Small electronics and appliance makers still drive M3 screws by hand at benches that change product every few weeks. They need a screwdriving station that two people can wheel to another line and start the same day. It is a six-axis collaborative arm with a blow-fed electric screwdriver, standing on a wheeled cabinet whose top carries the work. It can't be bolted to the floor, and mustn't tip when the arm is stopped hard at full speed and load. People work beside it, so anyone caught must be freed even without mains power.

A screw feeder standing beside the station supplies screws, driver power and compressed air.

| Need | Target or limit |
|---|---|
| Volume | 500 a year |
| Works cost, without feeder | 14,000 euros |
| Payload at tool flange | 5 kg |
| Reach | 922 mm |
| Joint speed | 180°/s |
| Repeatability | ±0.1 mm |
| Screws | M3, from 6 mm long, heads to 5.6 mm, 1 N m |
| Bit force and travel | 50 N, 60 mm |
| Clear area for fixtures | 400 x 500 mm, 20 kg |
| Table height | 650 to 850 mm |
| Cabinet's floor space, with knobs and buttons | 850 x 750 mm |
| Total mass | 260 kg |
| Arm's protection | IP54 |
| Mains | 230 V, 1,100 W |
| Air | 5 bar |
| Release after mains failure | for 20 minutes |
| Tool interface | ISO 9409-1-50-4-M6 |
| Arm's foot, to fit existing stands | four M8 and two 8 mm dowels on a 132 mm circle |
| Feed hose | 10 mm outside, 6.5 mm bore |

---

**An arm that wants to tip its table**

The hard requirement is the one without a number: stand free and don't tip. I estimate the tilting moment of a brake stop from full speed, with tool and 5 kg, at 355 N m about the nearest feet. That needs a stop test later. Cabinet, base plate and boxes come to about 91 kg, and the feet stand 220 mm from the middle in the short direction: 91 × 9.81 × 0.22 = 196 N m. It would go over.

Wider feet are the obvious cure. With the 28.5 kg of arm, tool and load counted too, they must stand (355 + 28.5 × 9.81 × 0.22) / (119.5 × 9.81) = 0.355 m from the middle. With 58 mm a side for the swinging wheels that is 826 mm across, and the floor limit is 750. Ballast is left. I make the cabinet's floor a steel plate of 576 × 446 × 60 mm, about 120 kg, lying on the castor pads. Now 211 × 9.81 × 0.22 = 455 N m, or about 440 with the off-centre masses counted. Thick plate is cheap per kilogram, and it also carries the control box.

The arm stands in the back left corner of a 704 × 574 mm top. To the right of its base plate 460 × 574 mm stays clear; in the middle, the arm would split that area. The far corner is 726 mm from the base axis. With the tool upright on the table, wrist 1 sits 250 mm above the shoulder, and the two links of 425 and 395 mm still reach √(820² − 250²) = 781 mm.

**One joint, built in two sizes**

Repeatability of 0.1 mm at 922 mm decides the gearing. A planetary gear with 3 arcminutes of play would lose 0.8 mm there. I choose strain wave gears of ratio 100 with built-in crossed roller bearings, and a second encoder on each output: 2π × 922 / 2¹⁸ = 0.022 mm a count.

Stretched out, the payload alone asks 5 × 9.81 × 0.922 = 45 N m of the shoulder. With arm and tool I estimate 118 N m. A 1.5 N m motor gives 1.5 × 100 × 0.8 = 120 N m lasting, and 157 at the drive's current limit. 180°/s is 30 rpm, so the motor runs at 3,000 rpm. A spring-applied brake of 2 N m holds 200 N m at the joint.

One joint size throughout would be simplest to make. But a large joint weighs about 4.3 kg and a small one 1.4. Three large wrists would add 8.7 kg at about 0.85 m, or 73 N m on a shoulder with 2 to spare. Six separate sizes would mean six sets of castings at 500 a year. Two sizes, three of each, give 1,500 housings of each kind, and this is where the cost target bites.

The small gear allows 14 N m on average and 36 at peak. The housings are tees, 116 and 80 mm across, whose branch joins the neighbouring link.

I reject outside wiring for the arm: it snags on people and fixtures. The arm's wires run through the joints instead, in a 19 mm tube in the large ones and 10 mm in the small. Only the tool's cord, switch leads, air tubes and feed hose hang free, from the feeder. They can snag people too, so an overhead boom on the feeder must carry them clear; its reach, its cost, the feeder's footing against tipping and the hoses' pull on wrist and shoulder have to be worked out. The cable tube turns with the output inside the hollow motor shaft, and carries the output's encoder ring. Short trunks with plugs run from drive board to drive board, so a joint can be unplugged. For IP54 each joint has a lip seal at the turning gap and a sponge gasket under the cap.

At 1,500 a year I cast the housings in A356 in metal dies round sand cores. Milling a large one from solid would start from 116 × 122 × 134 mm, about 5 kg of aluminium, most of it chips. Round the motor the walls are 4 and 3.5 mm; the branch has about 12 mm, for the screw threads in its face. The process asks for a pad 24 mm wide in the branch, through which melt feeds the web. Foot and elbow are needed only 500 times, so they are sand cast. The upper arm is 6061 tube, 92 mm outside and 85 inside. At 157 N m it sees 157,000 / 20,700 = 7.6 MPa, so stiffness rules there.

**Getting the bit past the screw**

Screws are blown into a nose through a side branch at 30°, and two sprung jaws catch the head. The bit must wait above that branch and then push through, so it has to move relative to the nose; the arm can't do this by plunging. The bit's tip starts 54 mm above the jaw tips, and 60 mm of travel brings it 6 mm out.

An electric slide would do it, but air is already there for blowing, and a 16 mm cylinder costs far less. The rod is anchored and drawn in to feed: at 3.5 bar, 0.35 × π/4 × (16² − 6²) = 60.5 N. Seal friction usually takes about a tenth, which leaves 54; 3 bar would give 52 N and leave 47 of the 50 asked. I don't use the full 5 bar. The bit can lie 102 + 103 = 205 mm from the axis of wrist 1, where 86 N would make 17.6 N m against the 14 allowed. 60.5 N makes 12.4.

The driver with its bit is 445 mm long. In line under the flange it would put the jaws about 507 mm down. Beside the flange, 103 mm off axis, they end at 312. The price is that the driver meets wrist 2's housing, so wrist 3 turns only about 130° each way from its rest position.

The tool's frame is milled 6061 plate: a spine 50 × 8 mm with two gussets and two miniature rails. Nose, sleeve and jaws are 42CrMo4, hardened where screws or bit rub. Screwdriver, cylinder, rails and rod coupling are bought.

**Cabinet, power and people**

The frame is welded 40 mm square tube with 5 mm walls, which hold one diameter of M5 thread without inserts. Top and panels are laser-cut, folded sheet, which needs no dies of its own at 500 a year.

The control box makes 48 V and sends three fused rails up the arm: motors, logic and brakes. A stop cuts motors and brakes but leaves logic alive, also on the 1.2 Ah battery. Holding the release button then opens the brake of the joint picked on the pendant. There is one stop button on the side and one in front.

**Building and servicing it**

Each joint is built and run on the bench with its output screws captive inside. It then goes on as a unit, and a straight key from the cap end reaches every output screw, even if the joint is dead. The arm grows from the foot and from the flange, and the upper arm tube joins the halves. The floor plate goes in on a stacker, before the panels.

**What holds, and what I still owe**

The model that follows lacks the boom for the hoses, and still sets the regulator to 3 bar instead of 3.5; further changes are named below. Until the boom, and the arm's contact forces and safe speed near people, are worked out, the need that people can work safely beside the station is missed, and it can't be released.

- Payload: missed at full stretch with the tool on, otherwise to be tested. Stretched out, the shoulder needs an estimated 118 of its 120 N m lasting torque. Turning wrist 1 can put the flange √(102² + 100²) − 102 = 41 mm further out, and the 6.5 × 9.81 × 0.041 = 2.6 N m that load and tool then add is more than the margin, so that pose can't be held without end; the shoulder needs a stronger or better cooled motor. Short moves have 157 N m. At wrist 1, with the tool off, a 5 kg load may be held without end only with its centre within about 100 mm of the flange's centre.
- Reach: met, 425 + 395 + 102 = 922 mm. Joint speed: 3,000 / 100 = 30 rpm is just the 180°/s asked, at the large motor's rated speed; to be tested under load.
- Repeatability and IP54: to be tested.
- Screws: met by layout for the head, 5.6 mm in 6.5 mm bores, and for the shortest length, which stands 6 − 4.2 = 1.8 mm out of the jaws; the driver gives 2 N m for short times. Feeding is to be tested, and so is the longest screw that passes the 30° branch.
- Bit travel: met, 60 mm. Bit force: 54 N after seal friction, to be tested; the carriage's weight helps when the tool points down. With the tool level, its weight, about 180 mm out, can add to the bit's force, and wrist 1 would bear 60.5 × 0.205 + 1.5 × 9.81 × 0.18 = 15 N m against the 14 allowed. So for level screws the controller must keep wrist 3 a quarter turn aside, which brings the bit to 102 mm and the sum to 8.8.
- Fixture area: met, 460 × 574 mm against 400 × 500, with two 50 mm cable openings in it. Places close beside the foot are to be tested. Screw heads stand 2.8 mm proud of the top, so fixtures need feet. The 20 kg load is to be tested; feet belong over rails or stiffening bars.
- Table height: met, 730 mm, within 650 to 850. Floor space: met, 735 × 647 mm over buttons and knob, of 850 × 750.
- Mass: by estimate 22 + 1.5 + 4 + 87 + 120 = 234.5 of 260 kg, to be weighed. Tipping: 440 against 355 N m, to be tested.
- Moving: two people's push on the 50 mm wheels, steadiness over door sills and a same-day start are to be tried.
- Mains: 230 V met; 1,100 W missed in short peaks. The arm's lasting load is at most 48 × (12 + 1 + 1) = 672 W before losses. For two seconds it may draw 48 × (20 + 1 + 1) = 1,056 W, which usual supply losses carry past 1,100 W, so the controller must cap the drives' current lower.
- Air: met for the slide, which needs 3.5 of the 5 bar; blowing screws at 5 bar is to be tested.
- Release for 20 minutes: to be tested, once the battery's drain and the hand force that frees someone are worked out.
- Tool interface, foot pattern and hose: met, with four M6 on 50 mm, four M8 and two 8 mm dowels on 132 mm, and a ferrule for 10 × 6.5 mm hose.
- Volume: the processes suit 500 a year. First castings should be X-rayed where branch meets web.
- Works cost: not costed; bought parts and castings must be priced before release. Two joint sizes, the air slide, the bought driver and the plate ballast serve it.

Two more hazards stay open. No arm joint has a hard stop, so the cables rely on the controller's limits; these must be safety-rated, or stops added. And the bit's point is not safe to touch: it may run only while a light curtain round the work is clear. The model has just the cable for that curtain, whose type and distance must still be settled.

design.py (build123d, millimetres) builds the pieces and their assembly, and ends with product, the parts list, where each made piece names the folder of its shop programs. Its other words: bodies: what moves as one, the first standing still; joins: how the copies of a body hold; joints: a tree, each at 0 in the pose drawn; holds_by: the pair that keeps a setting, or hand, or load; stops: copies that meet at the end of a range; couples: gears, screws, belts and cables; followers: pushed along until they touch; springs: their two ends; order: each copy with the way it comes from, and how far; show: about six seconds of the product at work; yearly: how many are made in a year; spec: the ratings, loads, sizes and flows of such a product; aside: pushed off its place meanwhile; drives: what moves each axis; tools: tool points with their payload; unit: two parts of one bought reducer or screw; harnesses: wires and cables with their ends, holds and runs, cut to length; tolerances: datums, sizes and fits that matter, by piece. Part 1 of 4:

FILE: design.py
"""Screwdriving station: a six-axis collaborative arm (5 kg, 922 mm) with a blow-fed screwdriver, on a wheeled cabinet."""

import math
from functools import cache
from types import SimpleNamespace
from typing import NamedTuple

from build123d import *


# ---------------------------------------------------------------- standards and fits
PITCH = {2: 0.4, 2.5: 0.45, 3: 0.5, 4: 0.7, 5: 0.8, 6: 1, 8: 1.25, 10: 1, 12: 1, 16: 1.5}  # M10, M12 and M16 are fine threads
CLEAR = {2: 2.4, 2.5: 2.9, 3: 3.4, 4: 4.5, 5: 5.5, 6: 6.6, 8: 9}
HEAD = {2: 3.8, 2.5: 4.5, 3: 5.5, 4: 7, 5: 8.5, 6: 10, 8: 13}  # ISO 4762
KEY = {2: 1.5, 2.5: 2, 3: 2.5, 4: 3, 5: 4, 6: 5, 8: 6}
SINK = 2.24  # ISO 10642: head over thread diameter
DRILL_POINT = 140
SLIP, PRESS, BOND, SEAT = 0.04, 0.03, 0.08, 0.01  # on the shaft's diameter: pilot, press fit, bond line, bearing seat
PIN, LIP = 0.01, 0.25  # a pressed dowel's hole is this much under size; a rubber seal is this much oversize at rim and lip
LEAD = 0.4  # lead-in chamfer
# The screws of arm and tool are set with thread locker, and the arm's flange faces with sealant.

# ---------------------------------------------------------------- arm
UPPER_ARM, FOREARM = 425, 395
POSE = (8, -5.7, 104.1, 5.6, 85.2, 10)  # each axis from the middle of its travel
TRAVEL = (175, 175, 160, 175, 175, 175)
RATIO = 100

# Joints in two sizes. Heights run from the face of the link that the joint drives toward the cap.
LARGE = SimpleNamespace(
    name="Large", d=116, axis=74, top=137, reach=64, flank=18, crotch=1.5, cap_d=96, cap_circle=106,
    wall=4, branch_bore=92, pilot=94, rim_bore=99, cap_seat=112.6, pad_top=41.5,
    m=4, screws=12, circle=102, screw_length=35, face_thread=12.5, plate=4, hub_d=50,  # output face
    gear_d=110, gear_top=28, race_d=87, flex_d=62, ring_d=85, ring_circle=77, ring_screws=16,  # size 25 gear
    cam=26, cam_flange=50, cam_circle=42, cam_m=3, web=(38, 45), seal=(35, 45, 5),
    tube=(19, 22), tube_press=0.05, shaft_bore=24, bearing=(30, 42, 7), front=11, rear=74, shoulder_d=32,
    stator_d=76, shrink=0.13, stack=(53, 70), winding=3, rotor_d=45, slots=18, lead_hole=6,
    rotor_key=(3, 12), key_depths=(1.8, 1.4), circlip=(30.3, 1.5, 3.6, 5.2),  # DIN 6885 A, in shaft and hub; DIN 471: groove, thickness, back, lugs
    support_d=82, support_flange=98, support_lip=9, support_circle=91, support_m=3,
    brake_d=63, brake_h=16, brake_circle=56, brake_seat=29, flats=27.5, encoder_seat=27,
    encoder_d=(34, 38, 46), motor_track_r=21, standoff=25, standoff_circle=70, board_d=94, bundle=6.2,
    output_chip="iC-MU150", master_pole=1.5,  # the output's read head, and the pole width that it is made for
)
SMALL = SimpleNamespace(
    name="Small", d=80, axis=54, top=100, reach=48, flank=12, crotch=2, cap_d=62, cap_circle=71,
    wall=3.5, branch_bore=55, pilot=57, rim_bore=65, cap_seat=76.8, pad_top=35,
    m=3, screws=8, circle=64, screw_length=25, face_thread=8, plate=3, hub_d=31,  # output face
    gear_d=70, gear_top=19, race_d=52, flex_d=36, ring_d=50, ring_circle=44, ring_screws=8,  # size 14 gear
    cam=19, cam_flange=30, cam_circle=25, cam_m=2, web=(26.5, 31.5), seal=(20, 26, 4),
    tube=(10, 12.5), tube_press=0.04, shaft_bore=13.5, bearing=(17, 26, 5), front=7, rear=52, shoulder_d=19,
    stator_d=50, shrink=0.1, stack=(39, 47), winding=3.5, rotor_d=28, slots=12, lead_hole=4.5,
    rotor_key=(2, 6), key_depths=(1.2, 1), circlip=(18, 1.2, 2.5, 3.9),  # DIN 6885 A, in shaft and hub; DIN 471: groove, thickness, back, lugs
    support_d=54, support_flange=64, support_lip=5, support_circle=59, support_m=2.5,
    brake_d=38, brake_h=11, brake_circle=33, brake_seat=16.6, flats=15.8, encoder_seat=15.5,
    encoder_d=(29, 31, 37), motor_track_r=17.25, standoff=18, standoff_circle=44, board_d=62, bundle=3.9,
    output_chip="iC-MU", master_pole=1.28,  # the output's read head, and the pole width that it is made for
)
JOINT_GAP, SPIGOT, CAP_RING, CAP_WALL = 0.6, 2.5, 3, 1.5
GASKET, GASKET_SQUEEZE = 3, 1  # closed-cell EPDM sponge: 40 N a screw seat the cap ring on the rim, and it bows 0.04 between them
SEAL_GROOVE, SEAL_DEPTH, SEAL_MOUTH = (3.6, 5.6), 1.5, 0.9  # the gap seal's closed groove; its floor and the bore before it, from the output flange's rim
SEAL_LIP_Z, SEAL_LIP_T = 1.5, 0.85
SEAL_LEAD = (0.5, 1)  # a cone on the output flange's rim leads it into the greased lip: depth, length
BOARD, DOWEL = 1.6, 3
GRID = 0.25  # on which the boards' parts are placed
ROTOR_OVER, CLIP_PLAY = 0.5, 0.1  # the magnets stand beyond the stack; a circlip's groove is wider than the clip
O_RING, O_GROOVE = 1, (0.8, 1.5)  # cord; depth and width of its groove round the front bearing
# The motor's ring has poles of 2 mm, the output's ring a master track and, inside it, a nonius track of one pole pair less; such fields die away within 2.5 mm, so each head reads only its own ring.
# At 3000 rpm the motor's track passes at 6.6 m/s (small: 5.4); its head reads up to 20 m/s, and across 0.8.
MOTOR_HEAD, MOTOR_HEAD_H, MOTOR_GAP, POLE = (4.4, 6.5), 1.2, 0.5, 2  # each head at its greatest height
OUTPUT_HEAD, OUTPUT_HEAD_H, OUTPUT_GAP, ENCODER_H = (5, 5), 1, 0.3, 1.6
# The output's head has a line of sensors for each track: the outer lies over the master track, the inner over the nonius track, and the chip's middle between the two.
MASTER_PAIRS, TRACK_SPACING = 32, 3.6  # of the iC-MU series and its axial code discs
RING_SETTING = 1  # both rings stand this far off their shoulders: they are set to a gauge that lies on the standoffs in the board's place
HUB_SCREW, HUB_SCREW_TURN = (2, 3), 20  # two set screws in the motor ring's hub, reached through the branch
BRIDGE_W, BRIDGE_FOOT, BRIDGE_SHELF, BRIDGE_T, BRIDGE_SCREWS, BRIDGE_GRIP, GAP_PAD, PAD_SQUEEZE = 38, (-41, -32), (-33, -24.5), 3.8, (-9, 9), 15.5, 1.5, 0.3
for _s in (LARGE, SMALL):
    _s.rim = _s.top - CAP_RING
    _s.cap_floor = _s.top - CAP_RING - CAP_WALL - GASKET + GASKET_SQUEEZE
    _s.skirt = _s.gear_top + _s.m + 1
    _s.back = _s.rear + _s.bearing[2] + 1.5
    _s.board = _s.back + _s.standoff
    _s.rotor = _s.stack[0] - ROTOR_OVER, _s.stack[1] + ROTOR_OVER
    _s.clips = _s.rotor[0] - _s.circlip[1], _s.rotor[1]
    _s.land = _s.web[1] + 2
    _s.motor_track = _s.board - MOTOR_HEAD_H - MOTOR_GAP
    _s.track = _s.board - OUTPUT_HEAD_H - OUTPUT_GAP
    _s.master_r = MASTER_PAIRS * _s.master_pole / math.pi
    _s.nonius_r = _s.master_r - TRACK_SPACING
    _s.shaft_end = _s.track - ENCODER_H - 0.4
    _s.encoder_from = _s.back + _s.brake_h + 0.5
    _s.tube_seat = _s.tube[1] - 0.5
    _s.o_ring = _s.front + _s.bearing[2] / 2
    _s.service_d = HEAD[_s.m] + 0.7
    _s.edge_r = (_s.board_d - _s.bundle) / 2 - 1.7
    _s.lead_r = (_s.brake_d + _s.lead_hole) / 2 + 0.3
STANDOFF_TURN, BRAKE_TURN, MOTOR_LEAD_TURN, BRAKE_LEAD_TURN = 45, 0, 180, 90
HALL_HOLE, HALL_NOTCH_TURN = 3, 145  # for the five leads of the stator's Hall sensors
SERVICE_TURN, KEY_WAY, KEY_WAY_DEPTH = 22.5, 4, 14  # a straight way from the cap to each output screw
FEED_PAD = 24  # in each housing's branch: the melt feeds the web through it
CHILL_TURN = 36  # each side of that pad, where the branch's wall joins the web
ZERO_MARK, ZERO_MARK_Z = (2, 0.4), 8

FOOT_D, FOOT_H, FOOT_RIM, FOOT_NECK, FOOT_BLEND = 149, 78, 13, 64, 20
FOOT_CIRCLE, FOOT_SEAT, POCKET_R, POCKET_SPREAD = 132, 16, 8, 50
FOOT_DOWEL, FOOT_DOWEL_TURN, FOOT_SLOT = (8.02, 9), 45, 10  # a round hole and a radial slot
FOOT_BORE, FOOT_THROAT, SOCKET_CIRCLE, SOCKET_PLATE, SOCKET_D = 104, 70, 82, (92, 2), 20
ARM_D, ARM_LENGTH = 92, UPPER_ARM - 2 * LARGE.reach
ARM_BORE, ARM_FLANGE = 85, (111.6, 6)
COLLAR_H, COLLAR_BAND, COLLAR_WALL = 24, 10, 2
BARB, BARB_H, BARB_RAMP, BARB_X = 0.6, 2, 0.7, (35, 43)  # two barbs in each collar half catch behind the tube's flange
ELBOW_OUT, ELBOW_BULGE = 76, 7
FOREARM_LENGTH = FOREARM - ELBOW_OUT - SMALL.reach
FOREARM_BORE, FOREARM_SEAT, FOREARM_LAP, LAP_BORE, END_WALL = 73, 74, 20, 64, 18
HATCH_D, HATCH_Z = 30, FOREARM_LENGTH - 42  # in the forearm's underside: a ratchet reaches the first wrist's screws
FLANGE_BASE, FLANGE_BODY, FLANGE_NOSE, FITTING_H = 12, 27, 7, 22
ISO_RIM, ISO_RECESS, ISO_CIRCLE = 63, 31.5, 50  # ISO 9409-1-50-4-M6
FLANGE_ROOM, FLANGE_FLOOR, FLANGE_CIRCLE, LIGHT_RING = 53, 13, 70, (76, 1.5)
TOOL_BOARD, TOOL_BOARD_CIRCLE, TOOL_SPACER, LAMP_CIRCLE = 48, 39, 4, 42
FLANGE_H = FLANGE_BODY + FLANGE_NOSE

# Currents without end: the fuses of the arm's and the wrist's motor rail and of the logic and brake rails, and each motor's leads.
VOLTS, ARM_FUSE, WRIST_FUSE, RAIL_FUSE, MOTOR_AMPS = 48, 12, 4, 1, (9, 9, 9, 2.4, 2.4, 2.4)
LARGE.brake_watts, SMALL.brake_watts = 16, 5  # to open; pulses then hold them open on a tenth of it
TOOL_SOCKETS = (-16, -1.5), (0, -13.5), (17, 0), (0, 15), (-15.5, 6)  # power, tool socket, buttons and bus on the tool board
BUS_NETS = ["CANH", "CANL", "LOGIC", "BRAKES"]
HALL_NETS = ["+5V", "HALL1", "HALL2", "HALL3", "GND"]
TOOL_NETS = ["AI", "AO", "DI0", "DI1", "+24V", "DO0", "DO1", "GND"]

# ---------------------------------------------------------------- tool: x from the flange's axis, z from its face
ADAPTER_D, ADAPTER_T = 70, 8
SPINE_X, SPINE_T, SPINE_W, SPINE_L = 40, 8, 50, 235
SPINE_WINDOWS = ((18, -14, -62), (18, -70, -130), (25, -153, -178), (25, -188, -216))  # width, from, to
SPINE_FRONT = SPINE_X + SPINE_T
GUSSET_T, GUSSET_W, GUSSET_TOE, GUSSET_L = 6, 26, 5, 114
GUSSET_Y, GUSSET_TOP_SCREWS, GUSSET_SCREWS = 21, (22, 34), (-98, -110)
ADAPTER_SCREWS, BRACKET_SCREWS = (-8, 0, 8), (-12, 12)
RAIL_Y, RAIL_TOP, RAIL_L, RAIL_PITCH, RAIL_SECTION = 18, -2, 135, 20, (9, 6.5)  # MGN9
BLOCK, BLOCK_Z, BLOCK_HOLES = (20, 40, 10), -24, (15, 16)  # MGN9H
BLOCK_SEAT = 2.8  # counterbore for its screws, which stay short of the end of its 3 deep threads
STROKE = 60
SLIDE_X, SLIDE_T, SLIDE_W, SLIDE_Z = SPINE_FRONT + BLOCK[2], 6, 60, (-8, -66)
BIT_X, GRIP_D = 103, 38
CLAMP_Z, CLAMP_T, CLAMP_W, CLAMP_END, CLAMP_SLIT, CLAMP_SCREWS = -36, 12, 56, 130, 1, (-23, 23)
CYLINDER_AT, CYLINDER_D, CYLINDER_L, EAR = (78, -28), 18, 109, 12
LUG_Z, LUG_T, LUG_BAR, LUG_EAR = -139, 8, 62, 9
CYLINDER_NUT, CYLINDER_CAPS = (19, 3), ((4, 14), (CYLINDER_L - 10, CYLINDER_L))  # the lock nut holds the ports turned outward
SWITCH, SWITCH_TURN, SWITCH_BAND = (4, 4, 14), 75, (0.2, 4)  # home and depth switches, between cylinder and driver
COUPLING_H = 29
NOSE_Z, NOSE_BRACKET_T = -SPINE_L, 10
NOSE_W, NOSE_T, NOSE_CORE, NOSE_L, NOSE_BORE = 16, 26, 13, 45, 6.5
SLEEVE_D, SLEEVE_L, SLEEVE_SPIGOT = 12, 26, (9.5, 7)
FEED_Z, FEED_ANGLE, FEED_FACE, FEED_D, FEED_L, HOSE_D = -266, 30, 31, 15, 35, 10
SLEEVE_FLAT = (5.4, 5)  # for the set screw, which keys the nose and keeps it from dropping: from the axis, width
HOSE_SOCKET, FERRULE_D, FEED_LEAD = 15, 12, 0.5  # the hose is bonded into a ferrule that butts on the socket's floor, and keeps its bore; each bore after it has a lead-in
FERRULE_SCREW, FERRULE_GROOVE = (2, 2), (11.4, 2.5)  # a set screw in the ferrule's groove
JAW_W, JAW_TOP, JAW_KNEE, JAW_TIP, JAW_IN, JAW_PIN, JAW_SPRING = 9.8, -237, -290, -312, 7.7, (10.3, -254), -241
JAW_PIN_D, JAW_PLAY = 2.5, 0.1  # the play outlasts the quench, and the spring takes it up
NOSE_SEAT_BAND, JAW_PIN_BAND = [-0.01, 0.015], [-0.01, 0.01]  # limits of the nose's press seats
BIT_TIP, BIT_D = -258, 6  # drawn back it clears the feed branch; fed, it stands 6 out of the jaws
DRIVER_Z = SimpleNamespace(chuck=-130, nose=-118, ring=(-103, -81), grip=42, shoulder=62, top=145, sleeve=187, cord=226)
CORD_X, SEAM = -11, 0.6

# ---------------------------------------------------------------- cabinet
TABLE, TABLE_H, CORNER, TOP_T, TOP_LIP = (704, 574), 730, 19, 2, 18
TUBE, TUBE_WALL, FRAME = 40, 5, (660, 530)  # the wall holds one diameter of M5 thread
FRAME_X, FRAME_Y = (FRAME[0] - TUBE) / 2, (FRAME[1] - TUBE) / 2
CROSS_X, SCREW_ROWS, EDGE_SCREWS = (-130, -50, 50, 130), (-190, 0, 190), (-250, 250)
PORT_D, PORT_X = 50, (-180, 0, 180)
STIFFENER_Y, STIFFENER_X, STIFFENER_L, STIFFENER_T = 97, 220, (130, 50), 4
SCRIBE = (0.5, 0.3)  # engraved lines that place the frame, stiffeners and brackets: width, depth
BASE_AT, FOOT_TURN = (-224, 155), 26
PLATE, PLATE_T, PLATE_CORNER, PLATE_CIRCLE, PLATE_SLOT = 232, 10, 8, 172, (9, 100, 144)
CABLE_PORT = 80  # fingers reach the plug's nut from below
CASTOR_H, CASTOR_AT, CASTOR_PLATE, CASTOR_HOLES, CASTOR_PAD, WHEEL = 82, (285, 220), 73, 58, (90, 8), (50, 25, 33)
SILL_Z = CASTOR_H + CASTOR_PAD[1]
RAIL_Z = TABLE_H - TOP_T - TUBE / 2
POST_L = RAIL_Z - SILL_Z - 1.5 * TUBE
PANEL_T, PANEL_Z, PANEL_H, BEND_R, PANEL_LIP, DOOR_W, DOOR_GAP = 1.5, 85, 614, 2, 17, 562, 3
RELIEF = 1  # beside and under the end of a bend
STAND_OFF = (TABLE[0] - FRAME[0]) / 2
BRACKET, BRACKET_Z = (40, 52, 75, 2), (225, 585)
HINGE_Z, HINGE_LEAF, HINGE_HOLES = (153, 625), (31, 48, 5), (19, 15)
LATCH_Z, LATCH_BLOCK, LATCH_HOLES = 422, (24, 60, 14), (14, 22)
CLINCH = (6.4, 8.7, 2)  # M5 clinch nut: shank, body, height
DOOR_EDGE = (DOOR_W + DOOR_GAP) / 2
STOP_AT, STOP_PLATE, BUTTON_HOLE = (203, 476), (74, 14), 22.3  # the hole of IEC 60947-5-1
FRONT_STOP_AT, RELEASE_AT = (170, 605), (90, 605)  # a second stop button and the brake release, on the operator's side
# The floor is a sole plate of 120 kg that lies on the castor pads: the station's weight then holds 440 N m about its nearest feet, and a brake stop at full speed and load tilts it with 355.
FLOOR, FLOOR_CORNER, FLOOR_BOLT, FLOOR_HOLE, FLOOR_WASHER = (576, 446, 60), 12, 15, 12, (9, 28, 3)  # its bolts lie inward of each pad's middle
CONTROL_BOX, CONTROL_AT, BATTERY_BOX, BATTERY_AT = (320, 184, 100), (70, 127), (180, 105, 65), (-130, -130)  # both lie clear of the table's openings
BOX_FLANGE, BOX_SCREW, BOX_PORT = (23, 2), (15, 25), (22, 8)  # end flanges; their screws beyond the ends and in from the sides; sockets
SILL_TOP, FLOOR_TOP = SILL_Z + TUBE, SILL_Z + FLOOR[2]
EARTH_AT, EARTH_LUG = (FRAME_X, 160), 1  # the frame's earth screw, on a bare spot


# ================================================================ features
class Holes(NamedTuple):
    """Like holes, drilled into a face. kind: drill, tap or ream; head: a counterbore (d, depth); sink: a countersink's d."""

    face: Plane
    at: list
    d: float
    depth: float
    kind: str = "drill"
    through: bool = True
    head: tuple = None
    sink: float = 0
    angle: float = DRILL_POINT

    @property
    def drill(self):
        return round(self.d - {"drill": 0, "ream": 0.1, "tap": PITCH.get(self.d)}[self.kind], 2)

    @property
    def drill_depth(self):
        return self.depth + (0 if self.through else {"drill": 0, "ream": 1, "tap": 3 * PITCH.get(self.d, 0)}[self.kind])

    @property
    def point(self):
        return self.drill / 2 / math.tan(math.radians(self.angle / 2))


def level(z, way=1):
    """A face at height z that looks up, or down (its y then runs backward)."""
    return Plane((0, 0, z), (1, 0, 0), (0, 0, way))


def upright(x, way=1):
    """A face at x that looks along +x (its points are y, z) or along -x (-y, z)."""
    return Plane((x, 0, 0), (0, way, 0), (way, 0, 0))


def radial(r, turn, z):
    """A face that looks outward from the z axis."""
    return Plane(Rot(0, 0, turn) * upright(r).location * Pos(0, z))


def polar(r, angle):
    return r * math.cos(math.radians(angle)), r * math.sin(math.radians(angle))


def circle(d, count, start=0):
    return [polar(d / 2, start + 360 * k / count) for k in range(count)]


def grid(xs, ys):
    return [(x, y) for x in xs for y in ys]


def both(v):
    return -v, v


def sunk(m):
    """Counterbore for a socket cap screw."""
    return HEAD[m] + 0.5, m + 0.2


def oblong(x0, y0, x1, y1, r=0):
    return [(x0, y0, r), (x1, y0, r), (x1, y1, r), (x0, y1, r)]


def radial_slot(inner, outer, width, turn):
    """A slot with round ends, along a radius."""
    return [(*tuple(Vector(x, y).rotate(Axis.Z, turn))[:2], r) for x, y, r in oblong(inner, -width / 2, outer, width / 2, width / 2)]


def octagon(w, h, corner):
    x, y = w / 2, h / 2
    return [(x, corner - y), (x, y - corner), (x - corner, y), (corner - x, y), (-x, y - corner), (-x, corner - y), (corner - x, -y), (x - corner, -y)]


def mirrored(half):
    """A whole outline from its half at -y."""
    return half + [(p[0], -p[1], *p[2:]) for p in reversed(half)]


def corners(points):
    """For each corner (x, y, radius) of a closed outline: where its arc starts, its middle, and where it ends."""
    found = []
    for before, here, after in zip([points[-1], *points], points, [*points[1:], points[0]]):
        p, r = Vector(here[:2]), here[2] if len(here) > 2 else 0
        if not r:
            found.append((p, p, p))
            continue
        u, v = (Vector(before[:2]) - p).normalized(), (Vector(after[:2]) - p).normalized()
        half = math.acos(u.dot(v)) / 2
        found.append((p + u * r / math.tan(half), p + (u + v).normalized() * (r / math.sin(half) - r), p + v * r / math.tan(half)))
    return found


def outline(points, plane=Plane.XY):
    """A sketch from corners (x, y) or (x, y, radius)."""
    arcs = corners(points)
    with BuildSketch(plane) as sketch:
        with BuildLine():
            for (start, middle, end), following in zip(arcs, [*arcs[1:], arcs[0]]):
                if start != end:
                    ThreePointArc(start, middle, end)
                if end != following[0]:
                    Line(end, following[0])
        make_face()
    return sketch.sketch


def chamfered(points):
    """A half section (r, z) or (r, z, chamfer), with its chamfers drawn out."""
    found = []
    for before, here, after in zip([points[-1], *points], points, [*points[1:], points[0]]):
        p = Vector(here[:2])
        ends = [p + (Vector(q[:2]) - p).normalized() * here[2] for q in (before, after)] if len(here) > 2 else [p]
        found += [(q.X, q.Y) for q in ends]
    return found


def section(points):
    """The sketch of a half section, to be revolved about z."""
    return outline(chamfered(points), Plane.XZ)


def disc(d, z0, z1, mode=Mode.ADD):
    with Locations((0, 0, (z0 + z1) / 2)):
        Cylinder(d / 2, abs(z1 - z0), mode=mode)


def block(xs, ys, zs, mode=Mode.ADD):
    with Locations(tuple(sum(v) / 2 for v in (xs, ys, zs))):
        Box(*(abs(v[1] - v[0]) for v in (xs, ys, zs)), mode=mode)


def hexagon(flats, z0, z1, mode=Mode.ADD):
    extrude(outline(circle(flats / math.cos(math.pi / 6), 6), level(z0)), z1 - z0, dir=(0, 0, 1), mode=mode)


def drill(*groups):
    """Cuts groups of holes into the piece that is being built."""
    for h in groups:
        side = [(h.sink / 2, 0), (h.d / 2, (h.d - h.sink) / 2)] if h.sink else [(h.d / 2, 0)]
        if h.head:
            side = [(h.head[0] / 2, 0), (h.head[0] / 2, -h.head[1]), (h.d / 2, -h.head[1])]
        side.append((h.d / 2, -h.depth))
        if h.drill_depth > h.depth:
            side += [(h.drill / 2, -h.depth), (h.drill / 2, -h.drill_depth)]
        tip = (0, -h.depth if h.through else -h.drill_depth - h.point)
        cutter = Solid.revolve(section([(0, 0), *side, tip]).face(), 360, Axis.Z)
        with Locations(*[h.face.location * Pos(*p) for p in h.at]):
            add(cutter, mode=Mode.SUBTRACT)


# ================================================================ joints
def branch_face(s):
    return Plane((s.reach, 0, s.axis), (0, 1, 0), (1, 0, 0))


def face_screws(s):
    return circle(s.circle, s.screws, 180 / s.screws)


def link_face_holes(s, face):
    """Threads and dowel hole of a face that takes a joint's output or a tube."""
    return [Holes(face, face_screws(s), s.m, s.face_thread, "tap", False), Holes(face, circle(s.circle, 1), DOWEL + 0.02, 6, "ream", False)]


def flange_holes(s, face, depth):
    """Screw and dowel holes of a flange that lies on such a face."""
    return [Holes(face, face_screws(s), CLEAR[s.m], depth), Holes(face, circle(s.circle, 1), DOWEL - PIN, depth, "ream")]


def tee(s, low, high, reach):
    """Barrel and branch of one diameter, with blends that widen from the crotch to the flanks."""
    r = s.d / 2
    far = s.flank + 2 * (r + s.crotch - s.flank)
    middle = Plane.XZ.shift_origin((0, 0, s.axis))
    with BuildPart() as barrel:
        disc(s.d, low, high)
        extrude(outline([(0, -s.flank), (s.d, -far), (s.d, far), (0, s.flank)], middle), s.d, both=True, mode=Mode.SUBTRACT)
    with BuildPart() as branch:
        with Locations(branch_face(s).offset(-s.reach)):
            disc(s.d, 0, reach)
        extrude(outline([(s.flank, 0), (far, -s.d), (far, s.d)], middle), s.d, both=True, mode=Mode.INTERSECT)
    faces = [f for part, axis in ((barrel, Axis.Z), (branch, Axis.X)) for kind in (GeomType.CYLINDER, axis) for f in part.faces().filter_by(kind)]
    arc = [1, math.sqrt(0.5), 1]
    for y in both(r):
        rims = []
        for up in both(1):
            net = [[(x, v, s.axis + up * (x + b)), (x, v, s.axis + up * x), (x + b, v, s.axis + up * x)] for x, v, b in ((0, y, s.flank), (r, y, s.crotch), (r, 0, s.crotch))]
            faces.append(Face.make_bezier_surface(net, [[a * b for a in arc] for b in arc]))
            rims.append(Edge.make_bezier(*net[0], weights=arc))
        faces.append(Face(Wire([Edge.make_line(rims[0] @ 0, rims[1] @ 0), *rims])))
    return Solid(Shell(faces)).fix()


def housing_room(s, stock=0, past=1):
    """What is hollow in a housing; stock stays on the machined faces, and the room runs on past the three mouths."""
    skirt, seat, inside = s.gear_d / 2 + 0.5 - stock, s.web[1] + 3, s.d / 2 - s.wall
    lip, rim = s.seal[1] / 2 - 2 - stock, s.rim_bore / 2 - stock
    if stock:
        front = [(skirt, -past), (skirt, s.skirt - stock, 1.5), (s.ring_d / 2 - stock, s.skirt - stock), (s.ring_d / 2 - stock, s.web[0] - stock, 1.5), (lip, s.web[0] - stock), (lip, s.web[1] + stock)]
        mouth = [(rim, s.rim + past)]
    else:
        land, groove, (low, high), ledge = s.gear_d / 2 + SEAL_MOUTH, s.gear_d / 2 + SEAL_DEPTH, SEAL_GROOVE, s.web[1] - s.seal[2]
        front = [(land, -past), (land, low), (groove, low), (groove, high), (skirt, high), (skirt, s.skirt), (s.ring_d / 2, s.skirt, LEAD), (s.ring_d / 2, s.web[0]),
                 (lip, s.web[0]), (lip, ledge), (s.seal[1] / 2, ledge), (s.seal[1] / 2, s.web[1], LEAD)]
        mouth = [(rim, s.cap_floor), (s.cap_seat / 2, s.cap_floor), (s.cap_seat / 2, s.rim + past)]
    back = [(s.support_flange / 2 - stock, s.web[1] + stock), (s.support_flange / 2 - stock, seat - stock / 2), (inside, seat + (inside - s.support_flange / 2) / 2),
            (inside, s.cap_floor - 9 - inside + s.rim_bore / 2), (rim, s.cap_floor - 9 + stock)]
    with BuildPart() as room:
        with Locations(branch_face(s)):
            disc(s.branch_bore, -s.reach, past)
        disc(s.d, 0, seat + 4, Mode.SUBTRACT)  # the barrel stays closed round the gear
        block((0, s.reach + past if stock else s.reach - SPIGOT - 1), both(FEED_PAD / 2), (0, s.pad_top), Mode.SUBTRACT)
        revolve(section([(0, -past), *front, *back, *mouth, (0, s.rim + past)]))
    return room.part


def service_turns(s):
    return [SERVICE_TURN + 360 * k / s.screws for k in range(s.screws)]


def housing_holes(s):
    web = s.web[1] - s.web[0]
    return dict(
        ring=Holes(level(s.web[0], -1), circle(s.ring_circle, s.ring_screws), CLEAR[s.m], web),
        # a hole over every output screw: with the cap off, a straight key reaches them all at one setting, past notches in rim, board and stator support;
        # loosened, their heads rise into these holes and stay there, and the joint comes off whole, also a dead one
        service=Holes(level(s.skirt, -1), circle(s.circle, s.screws, -SERVICE_TURN), s.service_d, s.web[1] + 8 - s.skirt, through=False),
        support=Holes(level(s.web[1]), circle(s.support_circle, 4, 45), s.support_m, s.web[1] - s.skirt, "tap"),
        cap=Holes(level(s.cap_floor), circle(s.cap_circle, 4, 45), 3, 7, "tap", False),
    )


@cache
def make_housing(size):
    s = SIZES[size]
    with BuildPart() as housing:
        add(tee(s, JOINT_GAP, s.rim, s.reach))
        add(housing_room(s), mode=Mode.SUBTRACT)
        with Locations(branch_face(s)):
            revolve_pilot(s)
        with BuildSketch(level(s.cap_floor)):
            with PolarLocations((s.circle - KEY_WAY) / 2, s.screws, SERVICE_TURN):
                SlotCenterToCenter(KEY_WAY, KEY_WAY)
        extrude(amount=-KEY_WAY_DEPTH, mode=Mode.SUBTRACT)
        drill(*housing_holes(s).values(), *link_face_holes(s, branch_face(s)), zero_mark(s))
    return housing.part


def revolve_pilot(s):
    """Cuts the pilot bore of a link's face."""
    r = s.pilot / 2
    add(Solid.revolve(section([(0, 0), (r + LEAD, 0), (r, -LEAD), (r, -SPIGOT - 1), (0, -SPIGOT - 1)]).face(), 360, Axis.Z), mode=Mode.SUBTRACT)


def zero_mark(s, z=ZERO_MARK_Z):
    return Holes(upright(-s.d / 2 - 0.1, -1), [(0, z)], *ZERO_MARK, through=False)


def make_large_housing():
    return make_housing("Large")


def make_small_housing():
    return make_housing("Small")


def output_flange_section(s):
    bore, seat, hub = s.tube_seat / 2, s.bearing[1] / 2 + SEAT, s.front + s.bearing[2]  # the bearing slides on its wave washer
    spigot, rim, pilot = (s.pilot - SLIP) / 2, s.gear_d / 2, (s.race_d - SLIP) / 2
    return [(bore, -SPIGOT, LEAD), (spigot, -SPIGOT, LEAD), (spigot, 0), (rim, 0), (rim, s.plate - SEAL_LEAD[1]), (rim - SEAL_LEAD[0], s.plate), (pilot, s.plate), (pilot, s.plate + 2, LEAD),
            (s.hub_d / 2, s.plate + 2), (s.hub_d / 2, hub, LEAD), (seat, hub, LEAD), (seat, s.front - 1), (seat - 2, s.front - 1), (seat - 2, s.front - 2), (bore, s.front - 2)]


def make_output_flange(s):
    with BuildPart() as flange:
        revolve(section(output_flange_section(s)))
        add(make_ring(s.bearing[1], s.bearing[1] + 2 * O_GROOVE[0], *(s.o_ring + v for v in both(O_GROOVE[1] / 2)), 0), mode=Mode.SUBTRACT)
        drill(*flange_holes(s, level(s.plate), s.plate))
    return flange.part


def cable_tube_section(s, stock=0):
    """stock: left for grinding on its two press seats, in the output flange and in the encoder ring."""
    bore, outside = s.tube[0] / 2, s.tube[1] / 2
    foot, seat, ring = (s.tube_seat + s.tube_press) / 2 + stock, (s.tube_seat + PRESS) / 2 + stock, s.track - ENCODER_H - RING_SETTING
    return [(bore, -SPIGOT, 0.3), (foot, -SPIGOT, 0.3), (foot, s.front - 2), (outside, s.front - 2), (outside, ring), (seat, ring), (seat, s.track, 0.3), (bore, s.track, 0.3)]


def make_cable_tube(s):  # turns with the output and carries its encoder ring
    with BuildPart() as tube:
        revolve(section(cable_tube_section(s)))
    return tube.part


def rotor_shaft_section(s, stock=0):
    """stock: left for grinding on the seats of bearings, rotor and encoder ring, and on the seal's land."""
    journal, land = (s.bearing[0] + SEAT) / 2 + stock, (s.seal[0] - SEAT) / 2 + stock
    bore, rotor, brake, encoder = s.shaft_bore / 2, s.shoulder_d / 2 - SEAT + stock, (s.brake_seat - SLIP) / 2, s.encoder_seat / 2 - SEAT + stock
    front, rear, flange, step = s.front + s.bearing[2], s.rear + s.bearing[2], s.cam - s.m, s.encoder_from - RING_SETTING
    return [(bore, s.front, 0.3), (journal, s.front, LEAD), (journal, front), (s.shoulder_d / 2, front), (s.shoulder_d / 2, flange), (s.cam_flange / 2, flange),
            (s.cam_flange / 2, s.cam, 0.3), (land, s.cam), (land, s.land, 0.3), (rotor, s.land), (rotor, s.rear, 0.3), (journal, s.rear), (journal, rear),
            (brake, rear + 1), (brake, step), (encoder, step), (encoder, s.shaft_end, 0.3), (bore, s.shaft_end, 0.3)]


def clip_grooves(s):
    width = s.circlip[1] + CLIP_PLAY
    return (s.rotor[0] - width, s.rotor[0]), (s.rotor[1], s.rotor[1] + width)


def key_seat(s):
    """The floor of the rotor key's pocket, with x along the shaft."""
    return Plane((s.shoulder_d / 2 - s.key_depths[0], 0, sum(s.stack) / 2), (0, 0, 1), (1, 0, 0))


def cam_holes(s):
    return Holes(level(s.cam - s.m, -1), circle(s.cam_circle, 4), CLEAR[s.cam_m], s.m)


def make_rotor_shaft(s):
    with BuildPart() as shaft:
        revolve(section(rotor_shaft_section(s)))
        for side in both(1):  # two flats drive the brake disc
            block(both(s.brake_seat), (side * (s.flats - SLIP) / 2, side * s.brake_seat), (s.back + s.brake_h / 2, s.encoder_from), Mode.SUBTRACT)
        for groove in clip_grooves(s):
            add(make_ring(s.circlip[0], s.rotor_d, *groove, 0), mode=Mode.SUBTRACT)
        with BuildSketch(key_seat(s)):
            SlotOverall(s.rotor_key[1], s.rotor_key[0])
        extrude(amount=s.rotor_key[0], mode=Mode.SUBTRACT)
        drill(cam_holes(s))
    return shaft.part


def support_section(s):
    foot, seat, bore = s.web[1], s.bearing[1] / 2 + SEAT, (s.stator_d - s.shrink) / 2  # shrunk onto the stator: it still grips when 60 K warmer
    heads, flange = (s.ring_circle + HEAD[s.m]) / 2 + 0.8, (s.support_flange - SLIP) / 2
    return [(heads, foot), (flange, foot, LEAD), (flange, foot + s.support_lip), (s.support_d / 2, foot + s.support_lip), (s.support_d / 2, s.back, LEAD), (seat - 1.5, s.back),
            (seat - 1.5, s.rear + s.bearing[2]), (seat, s.rear + s.bearing[2]), (seat, s.rear, LEAD), (bore - 1, s.rear), (bore - 1, s.stack[1]), (bore, s.stack[1]),
            (bore, foot + s.m + 1, 0.3), (heads, foot + s.m + 1)]


def hall_turn(s):
    """The Hall sensors' leads leave the stator one coil before the motor's."""
    return MOTOR_LEAD_TURN - 360 / s.slots


def support_holes(s):
    back, wall = level(s.back), s.back - s.rear
    return [Holes(level(s.web[1], -1), circle(s.support_circle, 4, 45), CLEAR[s.support_m], s.support_lip),
            Holes(back, circle(s.brake_circle, 3, BRAKE_TURN), s.cam_m, wall, "tap"),
            Holes(back, circle(s.standoff_circle, 4, STANDOFF_TURN), s.support_m, wall, "tap"),
            Holes(back, [polar(s.lead_r, MOTOR_LEAD_TURN)], s.lead_hole, wall + 0.5, through=False),
            Holes(back, [polar(s.lead_r, hall_turn(s))], HALL_HOLE, wall + 0.5, through=False),
            *[Holes(back, bridge_holes().at, 3, 5.5, "tap", False)] * (s is LARGE)]


def make_stator_support(s):
    with BuildPart() as support:
        revolve(section(support_section(s)))
        with BuildSketch():
            with PolarLocations(s.circle / 2, s.screws, SERVICE_TURN):
                Circle(KEY_WAY / 2 + 0.5)
        extrude(amount=s.back, mode=Mode.SUBTRACT)
        drill(*support_holes(s))
    return support.part


BRIDGE_TOP, BRIDGE_BACK = LARGE.board - GAP_PAD + PAD_SQUEEZE, LARGE.board - 3.5  # its back stays clear of the motor socket's pins


def bridge_outline():
    (outer, inner), (step, tip), under = BRIDGE_FOOT, BRIDGE_SHELF, BRIDGE_TOP - BRIDGE_T
    return [(outer, LARGE.back), (inner, LARGE.back), (inner, under - 2), (inner + 2, under), (tip, under), (tip, BRIDGE_TOP), (step, BRIDGE_TOP), (step, BRIDGE_BACK), (outer, BRIDGE_BACK)]


def bridge_holes():
    height = BRIDGE_BACK - LARGE.back
    return Holes(level(BRIDGE_BACK), grid(BRIDGE_SCREWS, [sum(BRIDGE_FOOT) / 2]), CLEAR[3], height, head=(sunk(3)[0], height - BRIDGE_GRIP))


def make_heat_bridge():  # leads the heat of a large board's power stage, through a gap pad, into the stator support
    with BuildPart() as bridge:
        extrude(outline(bridge_outline(), Plane.YZ), BRIDGE_W / 2, both=True)
        drill(bridge_holes())
    return bridge.part


def make_gap_pad():
    return make_flat(oblong(-BRIDGE_W / 2, BRIDGE_SHELF[0], BRIDGE_W / 2, BRIDGE_SHELF[1]), GAP_PAD, [])


def gap_seal_section(s):
    """A heel in the groove, too thick to leave it once the gear is in, and a lip that leans toward the joint's gap."""
    rim, (low, high) = s.gear_d / 2, SEAL_GROOVE
    seat, root, tip = rim + SEAL_DEPTH + LIP / 2, rim + SEAL_MOUTH, rim - LIP
    return [(rim + 0.3, high), (root - SEAL_LIP_T, low), (tip, SEAL_LIP_Z + LIP), (tip, SEAL_LIP_Z), (tip + SEAL_LIP_T, SEAL_LIP_Z), (root, low), (seat, low), (seat, high)]


def make_gap_seal(s):
    with BuildPart() as seal:
        revolve(section(gap_seal_section(s)))
    return seal.part


def cap_section(s):
    r, edge, under = s.cap_d / 2 - 0.15, s.cap_seat / 2 - 0.2, s.top - CAP_RING
    return [(0, s.top), (r - 0.1, s.top, 0.6), (r, under), (edge - 0.05, under), (edge, under - CAP_WALL), (r - CAP_WALL, under - CAP_WALL, 1), (r - CAP_WALL - 0.1, s.top - CAP_WALL, 0.6), (0, s.top - CAP_WALL)]


def cap_holes(s, z, depth, sink=0):
    return Holes(level(z), circle(s.cap_circle, 4, 45), 3.2, depth, sink=sink)


def make_cap(s):
    with BuildPart() as cap:
        revolve(outline(cap_section(s), Plane.XZ))
        drill(cap_holes(s, s.top - CAP_RING, CAP_WALL))
    return cap.part


def cap_ring_section(s):
    return [(s.cap_d / 2, s.top - CAP_RING), (s.d / 2, s.top - CAP_RING), (s.d / 2, s.top, 0.6), (s.cap_d / 2, s.top, 0.3)]


def make_cap_ring(s):  # clamps the cap onto its gasket
    with BuildPart() as ring:
        revolve(section(cap_ring_section(s)))
        drill(cap_holes(s, s.top, CAP_RING, 3 * SINK))
    return ring.part


def make_cap_gasket(s):
    with BuildPart() as gasket:
        disc(s.cap_seat - 0.4, 0, GASKET)
        disc(s.rim_bore, 0, GASKET, Mode.SUBTRACT)
        drill(cap_holes(s, GASKET, GASKET))
    return gasket.part


def board_notches(s):
    """Ways for the wires and the key: turn, radius of the round end's centre, width."""
    return [(0, s.edge_r, s.bundle + 4), (MOTOR_LEAD_TURN, s.lead_r + 1, 8), (BRAKE_LEAD_TURN, s.lead_r + 3, 5), (HALL_NOTCH_TURN, s.lead_r + 5, 4),
            *[(turn, s.circle / 2, KEY_WAY) for turn in service_turns(s) if s.board_d > s.circle - KEY_WAY]]


def make_drive_board(s):
    with BuildPart() as board:
        with BuildSketch():
            Circle(s.board_d / 2)
            Circle(s.tube[0] / 2, mode=Mode.SUBTRACT)  # the trunk's plugs pass it
            for turn, r, width in board_notches(s):
                with Locations(polar(r + s.board_d / 2, turn)):
                    SlotCenterToCenter(s.board_d, width, rotation=turn, mode=Mode.SUBTRACT)
            with PolarLocations(s.standoff_circle / 2, 4, STANDOFF_TURN):
                Circle(s.support_m / 2 + 0.1, mode=Mode.SUBTRACT)
        extrude(amount=BOARD)
    return board.part


def read_heads(s):
    """Middles of the read heads: over the motor's track, and midway between the output's master and nonius tracks."""
    midway = (s.master_r + s.nonius_r) / 2
    return polar(s.motor_track_r, 0), polar(round(midway / GRID) * GRID, 90)


def board_sockets(s):
    """Middles of the sockets: power from the cable tube and the branch, motor, brake, bus from the cable tube and the branch, Hall sensors, and the fused outlet for the wrist."""
    if s is LARGE:
        return dict(J1=(0, 28), J2=(30.5, 0), J3=(0, -39.5), J4=(13, 38), J5=(13, 17), J6=(33, 19), J7=(-24, 15), J8=(-16, 26))
    return dict(J1=(-8, 23.5), J2=(21, 8.2), J3=(0, -26.3), J4=(9, 24.5), J5=(0.5, 17.2), J6=(11, 0), J7=(-23.8, 7.6))


# ---------------------------------------------------------------- bought parts of a joint
def roller_track(s, r):
    middle = (s.plate + s.gear_top) / 2 + 2
    return [(r, middle - s.plate + 1), (r + s.plate - 1, middle), (r, middle + s.plate - 1)]


def make_flexspline(s):
    """The hat-shaped flexspline on the outer ring of the crossed roller bearing."""
    race, flex, hat = s.race_d / 2, s.flex_d / 2, s.plate + 2.5
    with BuildPart() as gear:
        revolve(section([(race, s.plate, LEAD), (s.gear_d / 2, s.plate), (s.gear_d / 2, s.gear_top, LEAD), (race, s.gear_top), *roller_track(s, race)[::-1], (race, hat + 0.6),
                         (flex, hat + 0.6), (flex, s.web[0] - 0.5), (flex - 0.6, s.web[0] - 0.5), (flex - 0.6, hat), (race, hat)]))
        drill(Holes(level(s.gear_top), face_screws(s), CLEAR[s.m], s.gear_top))
    return gear.part


def ring_threads(s):
    return Holes(level(s.web[0]), circle(s.ring_circle, s.ring_screws), s.m, 2 * s.m + 2, "tap")


def make_circular_spline(s):
    """The rigid ring on the inner ring and rollers of the crossed roller bearing."""
    race, bore = s.race_d / 2 - 0.03, s.flex_d / 2 + 0.2
    with BuildPart() as ring:
        revolve(section([(bore + 1, s.plate + 4), (race, s.plate + 4), *roller_track(s, race), (race, s.gear_top), ((s.ring_d - SLIP) / 2, s.gear_top),
                         ((s.ring_d - SLIP) / 2, s.web[0], LEAD), (bore, s.web[0]), (bore, s.cam), (bore + 1, s.cam)]))
        drill(ring_threads(s))
    return ring.part


def cam_threads(s):
    return Holes(level(s.cam, -1), circle(s.cam_circle, 4), s.cam_m, s.web[0] - s.cam - 0.5, "tap")


def make_wave_generator(s):
    with BuildPart() as cam:
        revolve(section([(s.seal[0] / 2, s.cam, 0.6), (s.flex_d / 2 - 0.65, s.cam, LEAD), (s.flex_d / 2 - 0.65, s.web[0] - 0.5, LEAD), (s.seal[0] / 2, s.web[0] - 0.5)]))
        drill(cam_threads(s))
    return cam.part


def make_ring(bore, outside, z0, z1, edge=0.3):
    with BuildPart() as ring:
        revolve(section([p if edge else p[:2] for p in oblong(bore / 2, z0, outside / 2, z1, edge)]))
    return ring.part


def make_bearing_ring(s, outer):
    """The inner ring, or the outer ring with the balls."""
    bore, outside, width = s.bearing
    track = bore / 2 + (outside - bore) * 0.16 + 0.02 * outer
    seat = outside / 2 if outer else bore / 2
    with BuildPart() as ring:
        revolve(section([(seat, 0, 0.3), (seat, width, 0.3), (track, width), (track, width / 2 + 1), (track - 0.5, width / 2), (track, width / 2 - 1), (track, 0)]))
    return ring.part

def make_shaft_seal(s):
    shaft, outside, top = s.seal[0] / 2, (s.seal[1] + LIP) / 2, s.web[1]
    low = top - s.seal[2]
    with BuildPart() as seal:
        revolve(section([(outside, low, 0.3), (outside, top), (shaft + 0.6, top), (shaft - LIP, low + 1), (shaft + 1, low + 0.5), (shaft + 1.4, top - 1), (outside - 1, top - 1), (outside - 1, low)]))
    return seal.part


def make_rotor(s):
    """Slides off its key once a circlip is out, and so frees the shaft with its seal and wave generator."""
    with BuildPart() as rotor:
        add(make_ring(s.shoulder_d, s.rotor_d, *s.rotor))
        block((0, s.shoulder_d / 2 + s.key_depths[1]), both(s.rotor_key[0] / 2 + SEAT), s.rotor, Mode.SUBTRACT)
    return rotor.part


def make_rotor_key(s):
    with BuildPart() as key:
        with BuildSketch(key_seat(s)):
            SlotOverall(s.rotor_key[1], s.rotor_key[0])
        extrude(amount=s.rotor_key[0])
    return key.part


def make_circlip(s):
    bore, thickness, back, lug = s.circlip
    with BuildPart() as clip:
        with BuildSketch():
            with Locations((back / 4, 0)):
                Circle(bore / 2 + 0.75 * back)
            with Locations(*[polar((bore + lug - 0.5) / 2, 180 + turn) for turn in both(15)]):
                Circle(lug / 2)
                Circle(1, mode=Mode.SUBTRACT)
            Circle(bore / 2, mode=Mode.SUBTRACT)
            add(outline([(0, 0), polar(bore, 175), polar(bore, 185)]), mode=Mode.SUBTRACT)
        extrude(amount=thickness)
    return clip.part


def make_stator(s):
    bore, coil = s.rotor_d + 1, s.stator_d / 2 - 1.6
    with BuildPart() as stator:
        add(make_ring(bore, s.stator_d, *s.stack))
        with BuildSketch(level(s.stack[0] - s.winding)):
            with PolarLocations((bore / 2 + 1 + coil) / 2, s.slots):
                RectangleRounded(coil - bore / 2 - 1, math.pi * bore / s.slots - 0.6, 2)
        extrude(amount=s.stack[1] - s.stack[0] + 2 * s.winding)
    return stator.part


def make_brake(s):
    """Coil body, armature and end plate of the spring-applied brake."""
    bore, r, top = s.brake_seat / 2 + 1, s.brake_d / 2, s.back + s.brake_h
    room = (s.brake_circle - CLEAR[s.cam_m]) / 2 - 0.8
    with BuildPart() as brake:
        revolve(section([(bore + 1, s.back), (r, s.back, LEAD), (r, top, 0.2), (bore, top), (bore, top - 1.5), (room, top - 1.5), (room, top - 4.7), (bore + 1, top - 4.7)]))
        drill(Holes(level(top), circle(s.brake_circle, 3, BRAKE_TURN), CLEAR[s.cam_m], s.brake_h))
    return brake.part


def make_brake_disc(s):
    with BuildPart() as lining:
        with BuildSketch(level(s.back + s.brake_h - 4.6)):
            Circle((s.brake_circle - CLEAR[s.cam_m]) / 2 - 1.3)
            with BuildSketch(mode=Mode.SUBTRACT):
                Circle(s.brake_seat / 2)
                Rectangle(s.brake_seat, s.flats, mode=Mode.INTERSECT)
        extrude(amount=3)
    return lining.part


def hub_threads(s):
    outer, z = s.encoder_d[2] / 2, (s.encoder_from + s.shaft_end) / 2
    return [Holes(radial(outer, turn, z), [(0, 0)], HUB_SCREW[0], outer - s.encoder_seat / 2 + 0.2, "tap") for turn in both(HUB_SCREW_TURN)]


def hub_screws(s, frames):
    sunk_by = (s.encoder_d[2] - s.encoder_seat + SLIP) / 2 - HUB_SCREW[1]
    return [frame * h.face.offset(-sunk_by).location for frame in frames for h in hub_threads(s)]


def make_motor_encoder_ring(s):
    """With its set screws loosened it comes off, and draws the output's ring along, so that the brake can be changed."""
    bore, inner, outer = s.encoder_seat / 2, s.encoder_d[1] / 2, s.encoder_d[2] / 2
    hub, rim = bore + 6, s.encoder_from + s.cam_m
    with BuildPart() as ring:
        revolve(section([(bore, s.encoder_from, 0.3), (hub, s.encoder_from), (hub, rim), (outer, rim), (outer, s.motor_track), (inner, s.motor_track), (inner, s.shaft_end), (bore, s.shaft_end)]))
        drill(*hub_threads(s))
    return ring.part


def make_o_ring(s):
    """With the sealed front bearing it keeps the gear's grease out of the hollow shaft."""
    with BuildPart() as ring:
        Torus((s.bearing[1] + O_RING) / 2, O_RING / 2)
    return ring.part


def make_standoff(m, length):
    with BuildPart() as standoff:
        hexagon(m + 2, 0, length)
        disc(m, -2 * m, 0)
        disc(m, length - 2.5 * m, length, Mode.SUBTRACT)
    return standoff.part


def make_grommet(bundle, hole):
    """Is slit, and closes round the wires where they pass the drive board's middle or its edge."""
    bore, neck = bundle / 2, hole / 2
    with BuildPart() as grommet:
        revolve(section([(bore, -0.8), (neck + 0.8, -0.8), (neck + 0.8, 0), (neck, 0), (neck, BOARD), (neck + 0.8, BOARD), (neck + 0.8, BOARD + 0.8), (bore, BOARD + 0.8)]))
    return grommet.part


def make_cable_bush(s, bundle):
    """Is slit, and closes round the wires at the mouth of the cable tube."""
    bore, plug = bundle / 2, s.tube[0] / 2 + 0.1
    with BuildPart() as bush:
        revolve(section([(bore, -SPIGOT - 1), (plug + 1.5, -SPIGOT - 1), (plug + 1.5, -SPIGOT), (plug, -SPIGOT), (plug, 1, LEAD), (bore + 1.5, 1), (bore, -1)]))
    return bush.part


# ================================================================ links
def foot_section():
    """Cone with rounded knees outside; a drafted room and a ledge inside."""
    return [(FOOT_BORE / 2, 0), (FOOT_D / 2, 0), (FOOT_D / 2 - 0.3, FOOT_RIM, FOOT_BLEND), (LARGE.d / 2 + 0.3, FOOT_NECK, FOOT_BLEND), (LARGE.d / 2, FOOT_H),
            (FOOT_THROAT / 2 - 0.5, FOOT_H), (FOOT_THROAT / 2, FOOT_NECK), (FOOT_BORE / 2 - 5, FOOT_NECK, 2)]


def foot_pocket():
    """The V of a bolt pocket, round the bolt on +x."""
    apex = FOOT_CIRCLE / 2 - POCKET_R / math.sin(math.radians(POCKET_SPREAD)) + 0.7
    x, y = polar(40, POCKET_SPREAD)
    return [(apex + x, y), (apex, 0, POCKET_R), (apex + x, -y)]


def foot_holes():
    return dict(
        bolts=Holes(level(0, -1), circle(FOOT_CIRCLE, 4), CLEAR[8], FOOT_SEAT),
        dowels=Holes(level(0, -1), circle(FOOT_CIRCLE, 1, -FOOT_DOWEL_TURN), *FOOT_DOWEL, "ream", False),
        mark=zero_mark(LARGE, FOOT_H - 2.5),
        standoffs=Holes(level(FOOT_H - SPIGOT - 1), circle(SOCKET_CIRCLE, 3), 3, FOOT_H - SPIGOT - 1 - FOOT_NECK, "tap"),
    )


def foot_slot():
    return radial_slot((FOOT_CIRCLE - FOOT_SLOT) / 2, (FOOT_CIRCLE + FOOT_SLOT) / 2, FOOT_DOWEL[0], FOOT_DOWEL_TURN + 180)


def make_foot():
    with BuildPart() as foot:
        revolve(outline(foot_section(), Plane.XZ))
        for turn in range(0, 360, 90):
            extrude(outline(foot_pocket(), level(FOOT_SEAT).rotated((0, 0, turn))), FOOT_H, dir=(0, 0, 1), mode=Mode.SUBTRACT)
        extrude(outline(foot_slot()), FOOT_DOWEL[1], dir=(0, 0, 1), mode=Mode.SUBTRACT)
        with Locations(level(FOOT_H)):
            revolve_pilot(LARGE)
        drill(*foot_holes().values(), *link_face_holes(LARGE, level(FOOT_H)))
    return foot.part


def socket_plate_holes():
    top = level(SOCKET_PLATE[1])
    return [Holes(top, circle(SOCKET_CIRCLE, 3), CLEAR[3], SOCKET_PLATE[1]), Holes(top, [(0, 0)], SOCKET_D + 0.3, SOCKET_PLATE[1])]


def make_socket_plate():  # carries the arm's connector inside the foot
    with BuildPart() as plate:
        disc(SOCKET_PLATE[0], 0, SOCKET_PLATE[1])
        drill(*socket_plate_holes())
    return plate.part


def upper_arm_section():
    rim, rebate = ARM_FLANGE[0] / 2, BARB + 0.2
    half = [(ARM_BORE / 2, -SPIGOT, LEAD), ((LARGE.pilot - SLIP) / 2, -SPIGOT, LEAD), ((LARGE.pilot - SLIP) / 2, 0),
            (rim - rebate, 0), (rim - rebate, BARB_H - 0.1), (rim, BARB_H - 0.1 + BARB_RAMP), (rim, ARM_FLANGE[1]), (ARM_D / 2, ARM_FLANGE[1])]
    return half + [(p[0], ARM_LENGTH - p[1], *p[2:]) for p in reversed(half)]


ARM_TOP = Pos(0, 0, ARM_LENGTH) * Rot(0, 180, 0)


def upper_arm_holes():
    return [flange_holes(LARGE, Plane(end * level(0, -1).location), ARM_FLANGE[1]) for end in (Pos(), ARM_TOP)]


def make_upper_arm_tube():
    with BuildPart() as tube:
        revolve(section(upper_arm_section()))
        for end in upper_arm_holes():
            drill(*end)
    return tube.part


def collar_section():
    """Outside, then inside. Two halves are glued into a ring round the tube; it snaps over the flange, and pulls back to bare the screws."""
    r, neck, bore = LARGE.d / 2, ARM_D / 2 + 0.25, LARGE.d / 2 - COLLAR_WALL
    return [(r, 0.3), (r, COLLAR_BAND + 1, 4), (neck + 1.5, COLLAR_H - 0.3),
            (neck, COLLAR_H), (neck, COLLAR_H - 1.8), (bore, COLLAR_BAND + 0.3, 2), (bore, 0)]


def make_collar_half():
    bore, tip = LARGE.d / 2 - COLLAR_WALL, ARM_FLANGE[0] / 2 - BARB
    with BuildPart() as collar:
        revolve(outline([(bore, 0), (bore + 1, BARB_H), (bore, BARB_H + BARB_RAMP), (tip, BARB_H), (tip, BARB_H - 0.4)], Plane.XZ), revolution_arc=180)
        for between in ((-LARGE.d, -BARB_X[1]), both(BARB_X[0]), (BARB_X[1], LARGE.d)):
            block(between, both(LARGE.d), both(COLLAR_H), Mode.SUBTRACT)
        revolve(outline(collar_section(), Plane.XZ), revolution_arc=180)
    return collar.part


def elbow_loft(d0, d1):
    """A quarter turn from the elbow joint's face to the forearm, tapering from d0 to d1."""
    rings, steps = [], 8
    for k in range(steps + 1):
        turn = math.pi / 2 * k / steps
        eased, swell = math.sin(turn) ** 2, math.sin(2 * turn) ** 2
        out = Vector(-math.cos(turn), 0, -math.sin(turn))
        centre = Vector(ELBOW_OUT, 0, 0) + out * (ELBOW_OUT + (LARGE.reach - ELBOW_OUT) * eased + ELBOW_BULGE * swell)
        rings.append(Plane(centre, -out, out.cross(Vector(0, 1, 0))) * Face(Wire.make_circle((d0 + (d1 - d0) * eased) / 2 + swell)))
    with BuildPart() as bend:
        loft(rings)
    return bend.part


ELBOW_END = Plane((ELBOW_OUT, 0, -LARGE.reach), (0, 0, -1), (1, 0, 0))  # its +y is the forearm's underside


def lap_screw(z):
    """The face round a screw on the forearm's underside."""
    return Plane((0, SMALL.d / 2, z), (1, 0, 0), (0, 1, 0))


def lap_section(bore):
    r = (FOREARM_SEAT - BOND) / 2
    return [(bore / 2, 0), (r, 0), (r, FOREARM_LAP, 0.8), (bore / 2, FOREARM_LAP)]


def elbow_lap_hole():
    face = Plane(ELBOW_END.location * lap_screw(FOREARM_LAP / 2).offset((FOREARM_SEAT - SMALL.d) / 2).location)
    return Holes(face, [(0, 0)], 3, (FOREARM_SEAT - LAP_BORE) / 2 + 0.5, "tap")


def make_elbow():
    with BuildPart() as elbow:
        add(elbow_loft(LARGE.d, SMALL.d))
        with Locations(ELBOW_END):
            add(Solid.revolve(section(lap_section(0)).face(), 360, Axis.Z))
        add(elbow_room(), mode=Mode.SUBTRACT)
        revolve_pilot(LARGE)
        drill(*link_face_holes(LARGE, level(0)), elbow_lap_hole())
    return elbow.part


def elbow_room(past=1):
    flange = LARGE.face_thread + 4
    with BuildPart() as room:
        add(elbow_loft(LARGE.d - 9, SMALL.d - 11))
        block(both(LARGE.d), both(LARGE.d), (-flange, 1), Mode.SUBTRACT)
        block((ELBOW_OUT - 5, ELBOW_OUT + 1), both(LARGE.d), (-LARGE.d, 0), Mode.SUBTRACT)
        disc(LARGE.branch_bore - 4, -flange - 2, past)
        with Locations(ELBOW_END):
            disc(LAP_BORE, -7, FOREARM_LAP + past)
    return room.part


def forearm_section():
    half = [(FOREARM_BORE / 2, FOREARM_LAP + 1), (FOREARM_SEAT / 2, FOREARM_LAP + 1), (FOREARM_SEAT / 2, 0, LEAD), (SMALL.d / 2, 0, LEAD)]
    return half + [(p[0], FOREARM_LENGTH - p[1], *p[2:]) for p in reversed(half)]


def forearm_holes():
    return [Holes(lap_screw(z), [(0, 0)], CLEAR[3], 4, sink=3 * SINK + 0.4) for z in (FOREARM_LAP / 2, FOREARM_LENGTH - FOREARM_LAP / 2)]


def make_forearm_tube():
    with BuildPart() as tube:
        revolve(section(forearm_section()))
        drill(*forearm_holes())  # a screw clocks each bonded lap
        with Locations(lap_screw(HATCH_Z)):
            disc(HATCH_D, -SMALL.d / 4, 0, Mode.SUBTRACT)
    return tube.part


def make_hatch_plug():
    with BuildPart() as plug:
        for d, inside, outside in ((HATCH_D + LIP, FOREARM_BORE, SMALL.d), (HATCH_D + 4, SMALL.d, SMALL.d + 1.6), (HATCH_D + 1.4, FOREARM_BORE - 2, FOREARM_BORE)):  # neck, head and bead
            with BuildPart():
                with Locations(lap_screw(0)):
                    disc(d, *both(SMALL.d / 4))
                add(make_ring(inside, outside, *both(d), 0), mode=Mode.INTERSECT)
    return plug.part


def forearm_end_section():
    spigot, r, room = (SMALL.pilot - SLIP) / 2, (FOREARM_SEAT - BOND) / 2, SMALL.pilot / 2 - 3
    return [(room, -SPIGOT, LEAD), (spigot, -SPIGOT, LEAD), (spigot, 0), (r, 0), (r, FOREARM_LAP, 0.8), (room, FOREARM_LAP, 0.8)]


def forearm_end_holes():
    return dict(
        screws=Holes(level(FOREARM_LAP), face_screws(SMALL), CLEAR[3], FOREARM_LAP, head=(sunk(3)[0], FOREARM_LAP - END_WALL)),
        dowel=Holes(level(0, -1), circle(SMALL.circle, 1), DOWEL - PIN, 4, "ream", False),
        lap=Holes(upright(FOREARM_SEAT / 2), [(0, FOREARM_LAP / 2)], 3, 7, "tap", False),
    )


def make_forearm_end():  # screwed to the first wrist housing and bonded into the tube: elbow, tube and that housing stay one link
    with BuildPart() as end:
        revolve(section(forearm_end_section()))
        drill(*forearm_end_holes().values())
    return end.part


def flange_base_section():
    return oblong(SMALL.pilot / 2, -FLANGE_BASE, SMALL.d / 2, 0, LEAD)


FLANGE_SCREWS, FLANGE_DOWEL = circle(FLANGE_CIRCLE, 4, 35) + circle(FLANGE_CIRCLE, 4, 55), circle(FLANGE_CIRCLE, 1, 180)  # from the tool's side
